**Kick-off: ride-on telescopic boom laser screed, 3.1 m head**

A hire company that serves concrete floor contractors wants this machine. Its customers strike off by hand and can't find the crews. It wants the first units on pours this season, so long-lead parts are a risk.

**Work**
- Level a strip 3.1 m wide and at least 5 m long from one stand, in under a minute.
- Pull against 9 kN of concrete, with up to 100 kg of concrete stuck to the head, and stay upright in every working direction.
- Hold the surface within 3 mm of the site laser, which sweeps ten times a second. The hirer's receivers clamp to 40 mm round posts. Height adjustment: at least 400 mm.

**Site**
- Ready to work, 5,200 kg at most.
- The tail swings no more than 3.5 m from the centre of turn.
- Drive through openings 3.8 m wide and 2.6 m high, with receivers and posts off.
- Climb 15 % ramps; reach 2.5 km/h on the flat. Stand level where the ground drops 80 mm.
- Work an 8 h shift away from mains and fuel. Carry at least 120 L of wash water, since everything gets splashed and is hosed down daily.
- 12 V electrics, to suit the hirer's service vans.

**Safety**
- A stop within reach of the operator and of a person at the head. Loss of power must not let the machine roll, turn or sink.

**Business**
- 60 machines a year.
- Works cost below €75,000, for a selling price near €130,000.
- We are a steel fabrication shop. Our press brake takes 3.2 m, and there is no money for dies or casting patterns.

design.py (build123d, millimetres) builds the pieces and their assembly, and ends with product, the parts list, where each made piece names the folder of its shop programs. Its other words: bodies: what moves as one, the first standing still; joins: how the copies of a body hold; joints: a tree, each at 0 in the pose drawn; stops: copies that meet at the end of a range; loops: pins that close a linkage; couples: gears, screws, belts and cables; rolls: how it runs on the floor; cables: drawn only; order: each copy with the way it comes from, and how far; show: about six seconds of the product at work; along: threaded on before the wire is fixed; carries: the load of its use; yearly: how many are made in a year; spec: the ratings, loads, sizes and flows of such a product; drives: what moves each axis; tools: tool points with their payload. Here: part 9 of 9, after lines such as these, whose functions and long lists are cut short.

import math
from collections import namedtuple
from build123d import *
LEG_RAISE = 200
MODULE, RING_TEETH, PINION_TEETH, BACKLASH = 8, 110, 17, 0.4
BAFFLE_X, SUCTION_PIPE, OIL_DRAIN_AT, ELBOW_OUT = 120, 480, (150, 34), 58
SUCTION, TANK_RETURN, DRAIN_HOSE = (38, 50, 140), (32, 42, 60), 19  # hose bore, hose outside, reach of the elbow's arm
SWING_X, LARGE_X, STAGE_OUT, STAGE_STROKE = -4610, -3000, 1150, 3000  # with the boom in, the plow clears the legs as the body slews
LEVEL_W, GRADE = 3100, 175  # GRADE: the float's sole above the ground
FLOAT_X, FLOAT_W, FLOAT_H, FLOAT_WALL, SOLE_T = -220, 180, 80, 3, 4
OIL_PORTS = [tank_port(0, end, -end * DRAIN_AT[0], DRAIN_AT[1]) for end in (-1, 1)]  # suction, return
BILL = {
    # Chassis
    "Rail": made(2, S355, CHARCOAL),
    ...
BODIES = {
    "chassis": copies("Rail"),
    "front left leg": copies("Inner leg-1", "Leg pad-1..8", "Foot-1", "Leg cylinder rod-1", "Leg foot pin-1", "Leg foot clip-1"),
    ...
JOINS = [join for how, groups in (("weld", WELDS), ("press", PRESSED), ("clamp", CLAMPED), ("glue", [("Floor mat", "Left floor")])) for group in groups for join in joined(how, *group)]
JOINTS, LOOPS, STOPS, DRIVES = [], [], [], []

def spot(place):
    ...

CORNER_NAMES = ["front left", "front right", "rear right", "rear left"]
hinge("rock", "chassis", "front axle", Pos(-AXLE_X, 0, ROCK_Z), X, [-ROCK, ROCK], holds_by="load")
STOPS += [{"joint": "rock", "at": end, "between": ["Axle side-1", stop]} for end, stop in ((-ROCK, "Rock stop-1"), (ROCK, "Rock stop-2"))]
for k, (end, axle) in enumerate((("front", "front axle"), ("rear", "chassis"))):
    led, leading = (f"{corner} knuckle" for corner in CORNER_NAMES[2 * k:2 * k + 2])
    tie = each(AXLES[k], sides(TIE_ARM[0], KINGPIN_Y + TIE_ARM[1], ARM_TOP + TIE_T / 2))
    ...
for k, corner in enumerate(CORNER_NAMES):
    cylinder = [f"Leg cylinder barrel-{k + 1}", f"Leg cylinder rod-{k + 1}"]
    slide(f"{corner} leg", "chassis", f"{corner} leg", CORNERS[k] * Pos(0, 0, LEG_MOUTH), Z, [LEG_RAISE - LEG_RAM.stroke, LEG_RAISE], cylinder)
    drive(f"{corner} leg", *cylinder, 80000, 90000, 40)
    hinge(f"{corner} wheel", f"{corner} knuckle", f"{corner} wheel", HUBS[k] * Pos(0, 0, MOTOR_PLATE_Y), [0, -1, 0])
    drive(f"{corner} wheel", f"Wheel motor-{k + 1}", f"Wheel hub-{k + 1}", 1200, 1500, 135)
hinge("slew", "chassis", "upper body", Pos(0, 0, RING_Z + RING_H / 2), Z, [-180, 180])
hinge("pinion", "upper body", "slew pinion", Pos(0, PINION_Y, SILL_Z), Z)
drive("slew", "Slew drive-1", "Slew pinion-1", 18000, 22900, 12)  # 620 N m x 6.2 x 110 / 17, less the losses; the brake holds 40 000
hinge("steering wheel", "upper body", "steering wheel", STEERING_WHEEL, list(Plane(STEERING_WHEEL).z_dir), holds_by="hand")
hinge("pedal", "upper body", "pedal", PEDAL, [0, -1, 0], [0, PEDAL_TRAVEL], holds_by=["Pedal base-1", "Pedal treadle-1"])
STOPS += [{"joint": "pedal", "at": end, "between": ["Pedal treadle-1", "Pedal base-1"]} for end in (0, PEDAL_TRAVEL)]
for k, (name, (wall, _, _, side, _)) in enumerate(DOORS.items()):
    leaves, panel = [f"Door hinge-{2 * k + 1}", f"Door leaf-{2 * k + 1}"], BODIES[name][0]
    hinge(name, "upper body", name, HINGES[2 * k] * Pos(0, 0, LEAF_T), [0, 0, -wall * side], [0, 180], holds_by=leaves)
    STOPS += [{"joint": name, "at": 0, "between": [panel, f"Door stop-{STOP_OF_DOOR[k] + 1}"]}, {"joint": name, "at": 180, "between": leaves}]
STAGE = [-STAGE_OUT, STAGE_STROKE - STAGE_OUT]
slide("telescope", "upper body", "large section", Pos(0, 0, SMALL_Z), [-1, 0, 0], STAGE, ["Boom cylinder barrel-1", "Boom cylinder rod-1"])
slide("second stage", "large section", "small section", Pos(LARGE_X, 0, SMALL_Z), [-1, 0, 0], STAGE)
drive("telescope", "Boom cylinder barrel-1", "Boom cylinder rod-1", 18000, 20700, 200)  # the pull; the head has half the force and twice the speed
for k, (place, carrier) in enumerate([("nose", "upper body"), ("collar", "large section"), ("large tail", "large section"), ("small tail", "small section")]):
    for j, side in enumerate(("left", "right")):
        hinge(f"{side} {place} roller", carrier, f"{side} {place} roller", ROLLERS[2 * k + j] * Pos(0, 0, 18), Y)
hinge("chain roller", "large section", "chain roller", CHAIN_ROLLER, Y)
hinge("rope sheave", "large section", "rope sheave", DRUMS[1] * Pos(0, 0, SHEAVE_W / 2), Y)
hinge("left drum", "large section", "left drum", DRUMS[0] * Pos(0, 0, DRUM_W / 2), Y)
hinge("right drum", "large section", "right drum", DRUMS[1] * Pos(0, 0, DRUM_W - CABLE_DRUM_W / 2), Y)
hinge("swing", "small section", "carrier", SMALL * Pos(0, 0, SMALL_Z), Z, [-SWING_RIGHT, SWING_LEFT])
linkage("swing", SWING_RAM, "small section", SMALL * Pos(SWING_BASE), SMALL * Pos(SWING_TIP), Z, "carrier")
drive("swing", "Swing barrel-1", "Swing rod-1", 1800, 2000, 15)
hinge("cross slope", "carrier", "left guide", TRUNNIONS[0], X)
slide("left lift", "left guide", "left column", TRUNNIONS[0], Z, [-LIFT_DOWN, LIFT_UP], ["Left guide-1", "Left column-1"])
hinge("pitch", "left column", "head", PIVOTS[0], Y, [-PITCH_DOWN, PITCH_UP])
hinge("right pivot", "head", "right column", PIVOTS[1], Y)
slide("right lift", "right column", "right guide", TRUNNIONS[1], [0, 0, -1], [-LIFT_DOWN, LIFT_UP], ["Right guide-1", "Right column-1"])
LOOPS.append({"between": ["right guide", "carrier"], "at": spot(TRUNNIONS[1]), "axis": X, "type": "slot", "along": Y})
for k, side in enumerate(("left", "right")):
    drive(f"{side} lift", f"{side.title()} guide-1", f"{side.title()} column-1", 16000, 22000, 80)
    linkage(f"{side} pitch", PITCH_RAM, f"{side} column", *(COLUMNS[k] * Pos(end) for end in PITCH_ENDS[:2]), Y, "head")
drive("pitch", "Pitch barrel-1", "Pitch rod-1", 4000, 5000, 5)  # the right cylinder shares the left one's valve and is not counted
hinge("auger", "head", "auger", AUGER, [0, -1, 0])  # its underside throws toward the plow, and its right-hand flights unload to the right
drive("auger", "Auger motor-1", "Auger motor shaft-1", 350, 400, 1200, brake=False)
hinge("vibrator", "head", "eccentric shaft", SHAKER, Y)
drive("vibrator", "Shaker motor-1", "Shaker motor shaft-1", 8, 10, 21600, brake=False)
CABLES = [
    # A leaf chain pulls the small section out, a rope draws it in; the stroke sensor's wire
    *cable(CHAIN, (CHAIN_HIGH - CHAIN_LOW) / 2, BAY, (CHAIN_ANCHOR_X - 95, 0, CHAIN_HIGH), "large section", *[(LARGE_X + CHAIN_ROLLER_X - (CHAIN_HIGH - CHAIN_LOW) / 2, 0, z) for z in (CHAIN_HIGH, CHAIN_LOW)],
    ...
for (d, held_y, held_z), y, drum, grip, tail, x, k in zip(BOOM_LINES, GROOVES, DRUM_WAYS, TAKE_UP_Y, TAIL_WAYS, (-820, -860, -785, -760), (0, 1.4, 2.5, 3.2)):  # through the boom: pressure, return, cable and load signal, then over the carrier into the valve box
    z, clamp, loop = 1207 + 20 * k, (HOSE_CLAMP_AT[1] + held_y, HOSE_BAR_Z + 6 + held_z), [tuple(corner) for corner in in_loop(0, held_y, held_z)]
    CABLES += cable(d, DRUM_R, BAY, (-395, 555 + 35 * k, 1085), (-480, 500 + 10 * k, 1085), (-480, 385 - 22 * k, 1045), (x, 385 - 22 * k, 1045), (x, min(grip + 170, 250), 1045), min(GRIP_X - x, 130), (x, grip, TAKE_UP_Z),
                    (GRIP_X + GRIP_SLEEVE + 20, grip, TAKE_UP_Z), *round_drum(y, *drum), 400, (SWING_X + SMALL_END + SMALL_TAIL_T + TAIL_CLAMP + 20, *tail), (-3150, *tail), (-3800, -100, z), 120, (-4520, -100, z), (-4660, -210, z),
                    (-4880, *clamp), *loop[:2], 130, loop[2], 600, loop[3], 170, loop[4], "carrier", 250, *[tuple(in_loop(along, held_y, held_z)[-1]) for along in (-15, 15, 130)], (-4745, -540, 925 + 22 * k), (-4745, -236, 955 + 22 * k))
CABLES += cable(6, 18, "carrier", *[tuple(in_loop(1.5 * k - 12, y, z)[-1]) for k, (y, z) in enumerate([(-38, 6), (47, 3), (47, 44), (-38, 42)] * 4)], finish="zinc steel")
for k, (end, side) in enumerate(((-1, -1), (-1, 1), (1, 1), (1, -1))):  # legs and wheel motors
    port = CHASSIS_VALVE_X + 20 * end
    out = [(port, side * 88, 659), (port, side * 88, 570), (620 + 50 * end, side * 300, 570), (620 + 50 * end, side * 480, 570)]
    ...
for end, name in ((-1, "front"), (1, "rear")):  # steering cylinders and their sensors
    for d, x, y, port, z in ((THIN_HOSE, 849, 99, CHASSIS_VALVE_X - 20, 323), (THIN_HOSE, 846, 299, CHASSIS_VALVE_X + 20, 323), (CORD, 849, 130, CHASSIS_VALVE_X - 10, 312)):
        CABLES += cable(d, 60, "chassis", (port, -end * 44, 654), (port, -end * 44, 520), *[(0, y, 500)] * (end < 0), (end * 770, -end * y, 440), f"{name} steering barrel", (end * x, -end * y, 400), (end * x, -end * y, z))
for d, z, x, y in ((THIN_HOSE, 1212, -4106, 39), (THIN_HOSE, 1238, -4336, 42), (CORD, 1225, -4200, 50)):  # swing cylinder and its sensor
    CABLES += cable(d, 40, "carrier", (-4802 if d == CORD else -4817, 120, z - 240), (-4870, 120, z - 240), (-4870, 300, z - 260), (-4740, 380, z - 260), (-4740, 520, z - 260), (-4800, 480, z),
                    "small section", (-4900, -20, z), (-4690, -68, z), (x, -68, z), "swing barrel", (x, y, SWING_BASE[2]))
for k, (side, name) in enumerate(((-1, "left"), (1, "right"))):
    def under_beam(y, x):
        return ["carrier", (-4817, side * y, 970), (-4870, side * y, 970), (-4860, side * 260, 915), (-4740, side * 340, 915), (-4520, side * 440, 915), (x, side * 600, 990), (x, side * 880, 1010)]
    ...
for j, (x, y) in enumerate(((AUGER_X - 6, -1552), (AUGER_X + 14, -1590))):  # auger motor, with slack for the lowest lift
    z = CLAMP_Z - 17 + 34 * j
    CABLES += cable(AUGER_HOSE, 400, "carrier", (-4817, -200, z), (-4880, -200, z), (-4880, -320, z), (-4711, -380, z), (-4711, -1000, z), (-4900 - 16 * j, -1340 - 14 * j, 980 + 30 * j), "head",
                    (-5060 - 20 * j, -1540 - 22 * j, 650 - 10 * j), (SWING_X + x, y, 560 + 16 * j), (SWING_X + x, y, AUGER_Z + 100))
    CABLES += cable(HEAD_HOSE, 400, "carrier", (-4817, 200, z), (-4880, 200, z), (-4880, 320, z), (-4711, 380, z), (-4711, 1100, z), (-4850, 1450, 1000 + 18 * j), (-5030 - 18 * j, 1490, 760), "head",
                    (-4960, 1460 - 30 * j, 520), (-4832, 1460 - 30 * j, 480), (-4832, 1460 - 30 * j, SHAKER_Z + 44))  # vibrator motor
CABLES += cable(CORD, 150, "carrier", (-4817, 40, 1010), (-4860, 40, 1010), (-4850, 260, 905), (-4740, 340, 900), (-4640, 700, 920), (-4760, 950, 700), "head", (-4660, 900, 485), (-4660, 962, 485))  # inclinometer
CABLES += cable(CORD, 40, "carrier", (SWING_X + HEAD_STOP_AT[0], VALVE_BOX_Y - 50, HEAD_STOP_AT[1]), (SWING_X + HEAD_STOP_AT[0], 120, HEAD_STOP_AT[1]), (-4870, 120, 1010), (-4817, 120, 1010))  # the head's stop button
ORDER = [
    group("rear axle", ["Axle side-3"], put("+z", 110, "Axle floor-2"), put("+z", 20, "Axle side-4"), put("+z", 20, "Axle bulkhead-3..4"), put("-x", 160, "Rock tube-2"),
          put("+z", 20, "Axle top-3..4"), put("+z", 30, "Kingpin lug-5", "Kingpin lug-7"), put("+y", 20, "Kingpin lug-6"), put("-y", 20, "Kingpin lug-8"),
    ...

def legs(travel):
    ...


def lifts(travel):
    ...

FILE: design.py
product = {
    "name": "Ride-on telescopic boom laser screed, 3.1 m head",
    "yearly": 60,
    "pieces": {name: entry if "bought" in entry else {"folder": name.lower().replace(" ", "_"), **entry} for name, (_, entry) in BILL.items()},
    "bodies": BODIES,
    "joins": JOINS,
    "joints": JOINTS,
    "loops": LOOPS,
    "stops": STOPS,
    "couples": [{"follows": "pinion", "drive": "slew", "ratio": RING_TEETH / PINION_TEETH, "between": ["Slew pinion-1", "Ring gear-1"]},
                {"follows": "second stage", "drive": "telescope", "ratio": 1, "cable": True}],
    "drives": DRIVES,
    "tools": [{"on": "Float sole-1", "at": [SWING_X + FLOAT_X, 0, GRADE], "payload_kg": 100}],
    "rolls": {"along": [-1, 0, 0], "wheels": [[f"{corner} wheel", f"Tyre-{k + 1}"] for k, corner in enumerate(CORNER_NAMES)]},
    "cables": CABLES,
    "order": ORDER,
    "show": [{"move": {**legs(LEG_RAISE), **lifts(150), "telescope": 250 - STAGE_OUT}, "seconds": 1},
             {"move": {"roll": 900, "front steering": 15, "rear steering": -15, "steering wheel": 120, "pedal": 12}, "seconds": 1},
             {"move": {**legs(0), "front steering": 0, "rear steering": 0, "steering wheel": 0, "pedal": 0, "slew": 30, "pitch": 12}, "seconds": 1},
             {"move": {"telescope": STAGE[1], "swing": -30, "pitch": 0}, "seconds": 1.5},
             {"move": lifts(-GRADE + 15), "seconds": 0.6},
             {"move": {"telescope": -800, "auger": 2160, "vibrator": 7200}, "seconds": 2.5, "steady": True},
             {"move": {**lifts(0), "slew": 0, "swing": 0, "telescope": 0}, "seconds": 1}],
    "carries": [{"on": ["Seat-1"], "newtons": 1000}],
    "spec": {"grams": 5200000, "volts": 12, "loads": [{"on": "Plow blade-1", "newtons": 9000, "way": [-1, 0, 0]}],  # the concrete, at the boom's rated pull
             "flows": [{"of": "oil", "bar": 0.3, "in": spot(OIL_PORTS[1] * Pos(0, TANK_RETURN[2] - 5, ELBOW_OUT)), "out": spot(OIL_PORTS[0] * Pos(0, 5 - SUCTION[2], ELBOW_OUT)), "bore": 25}]},
}
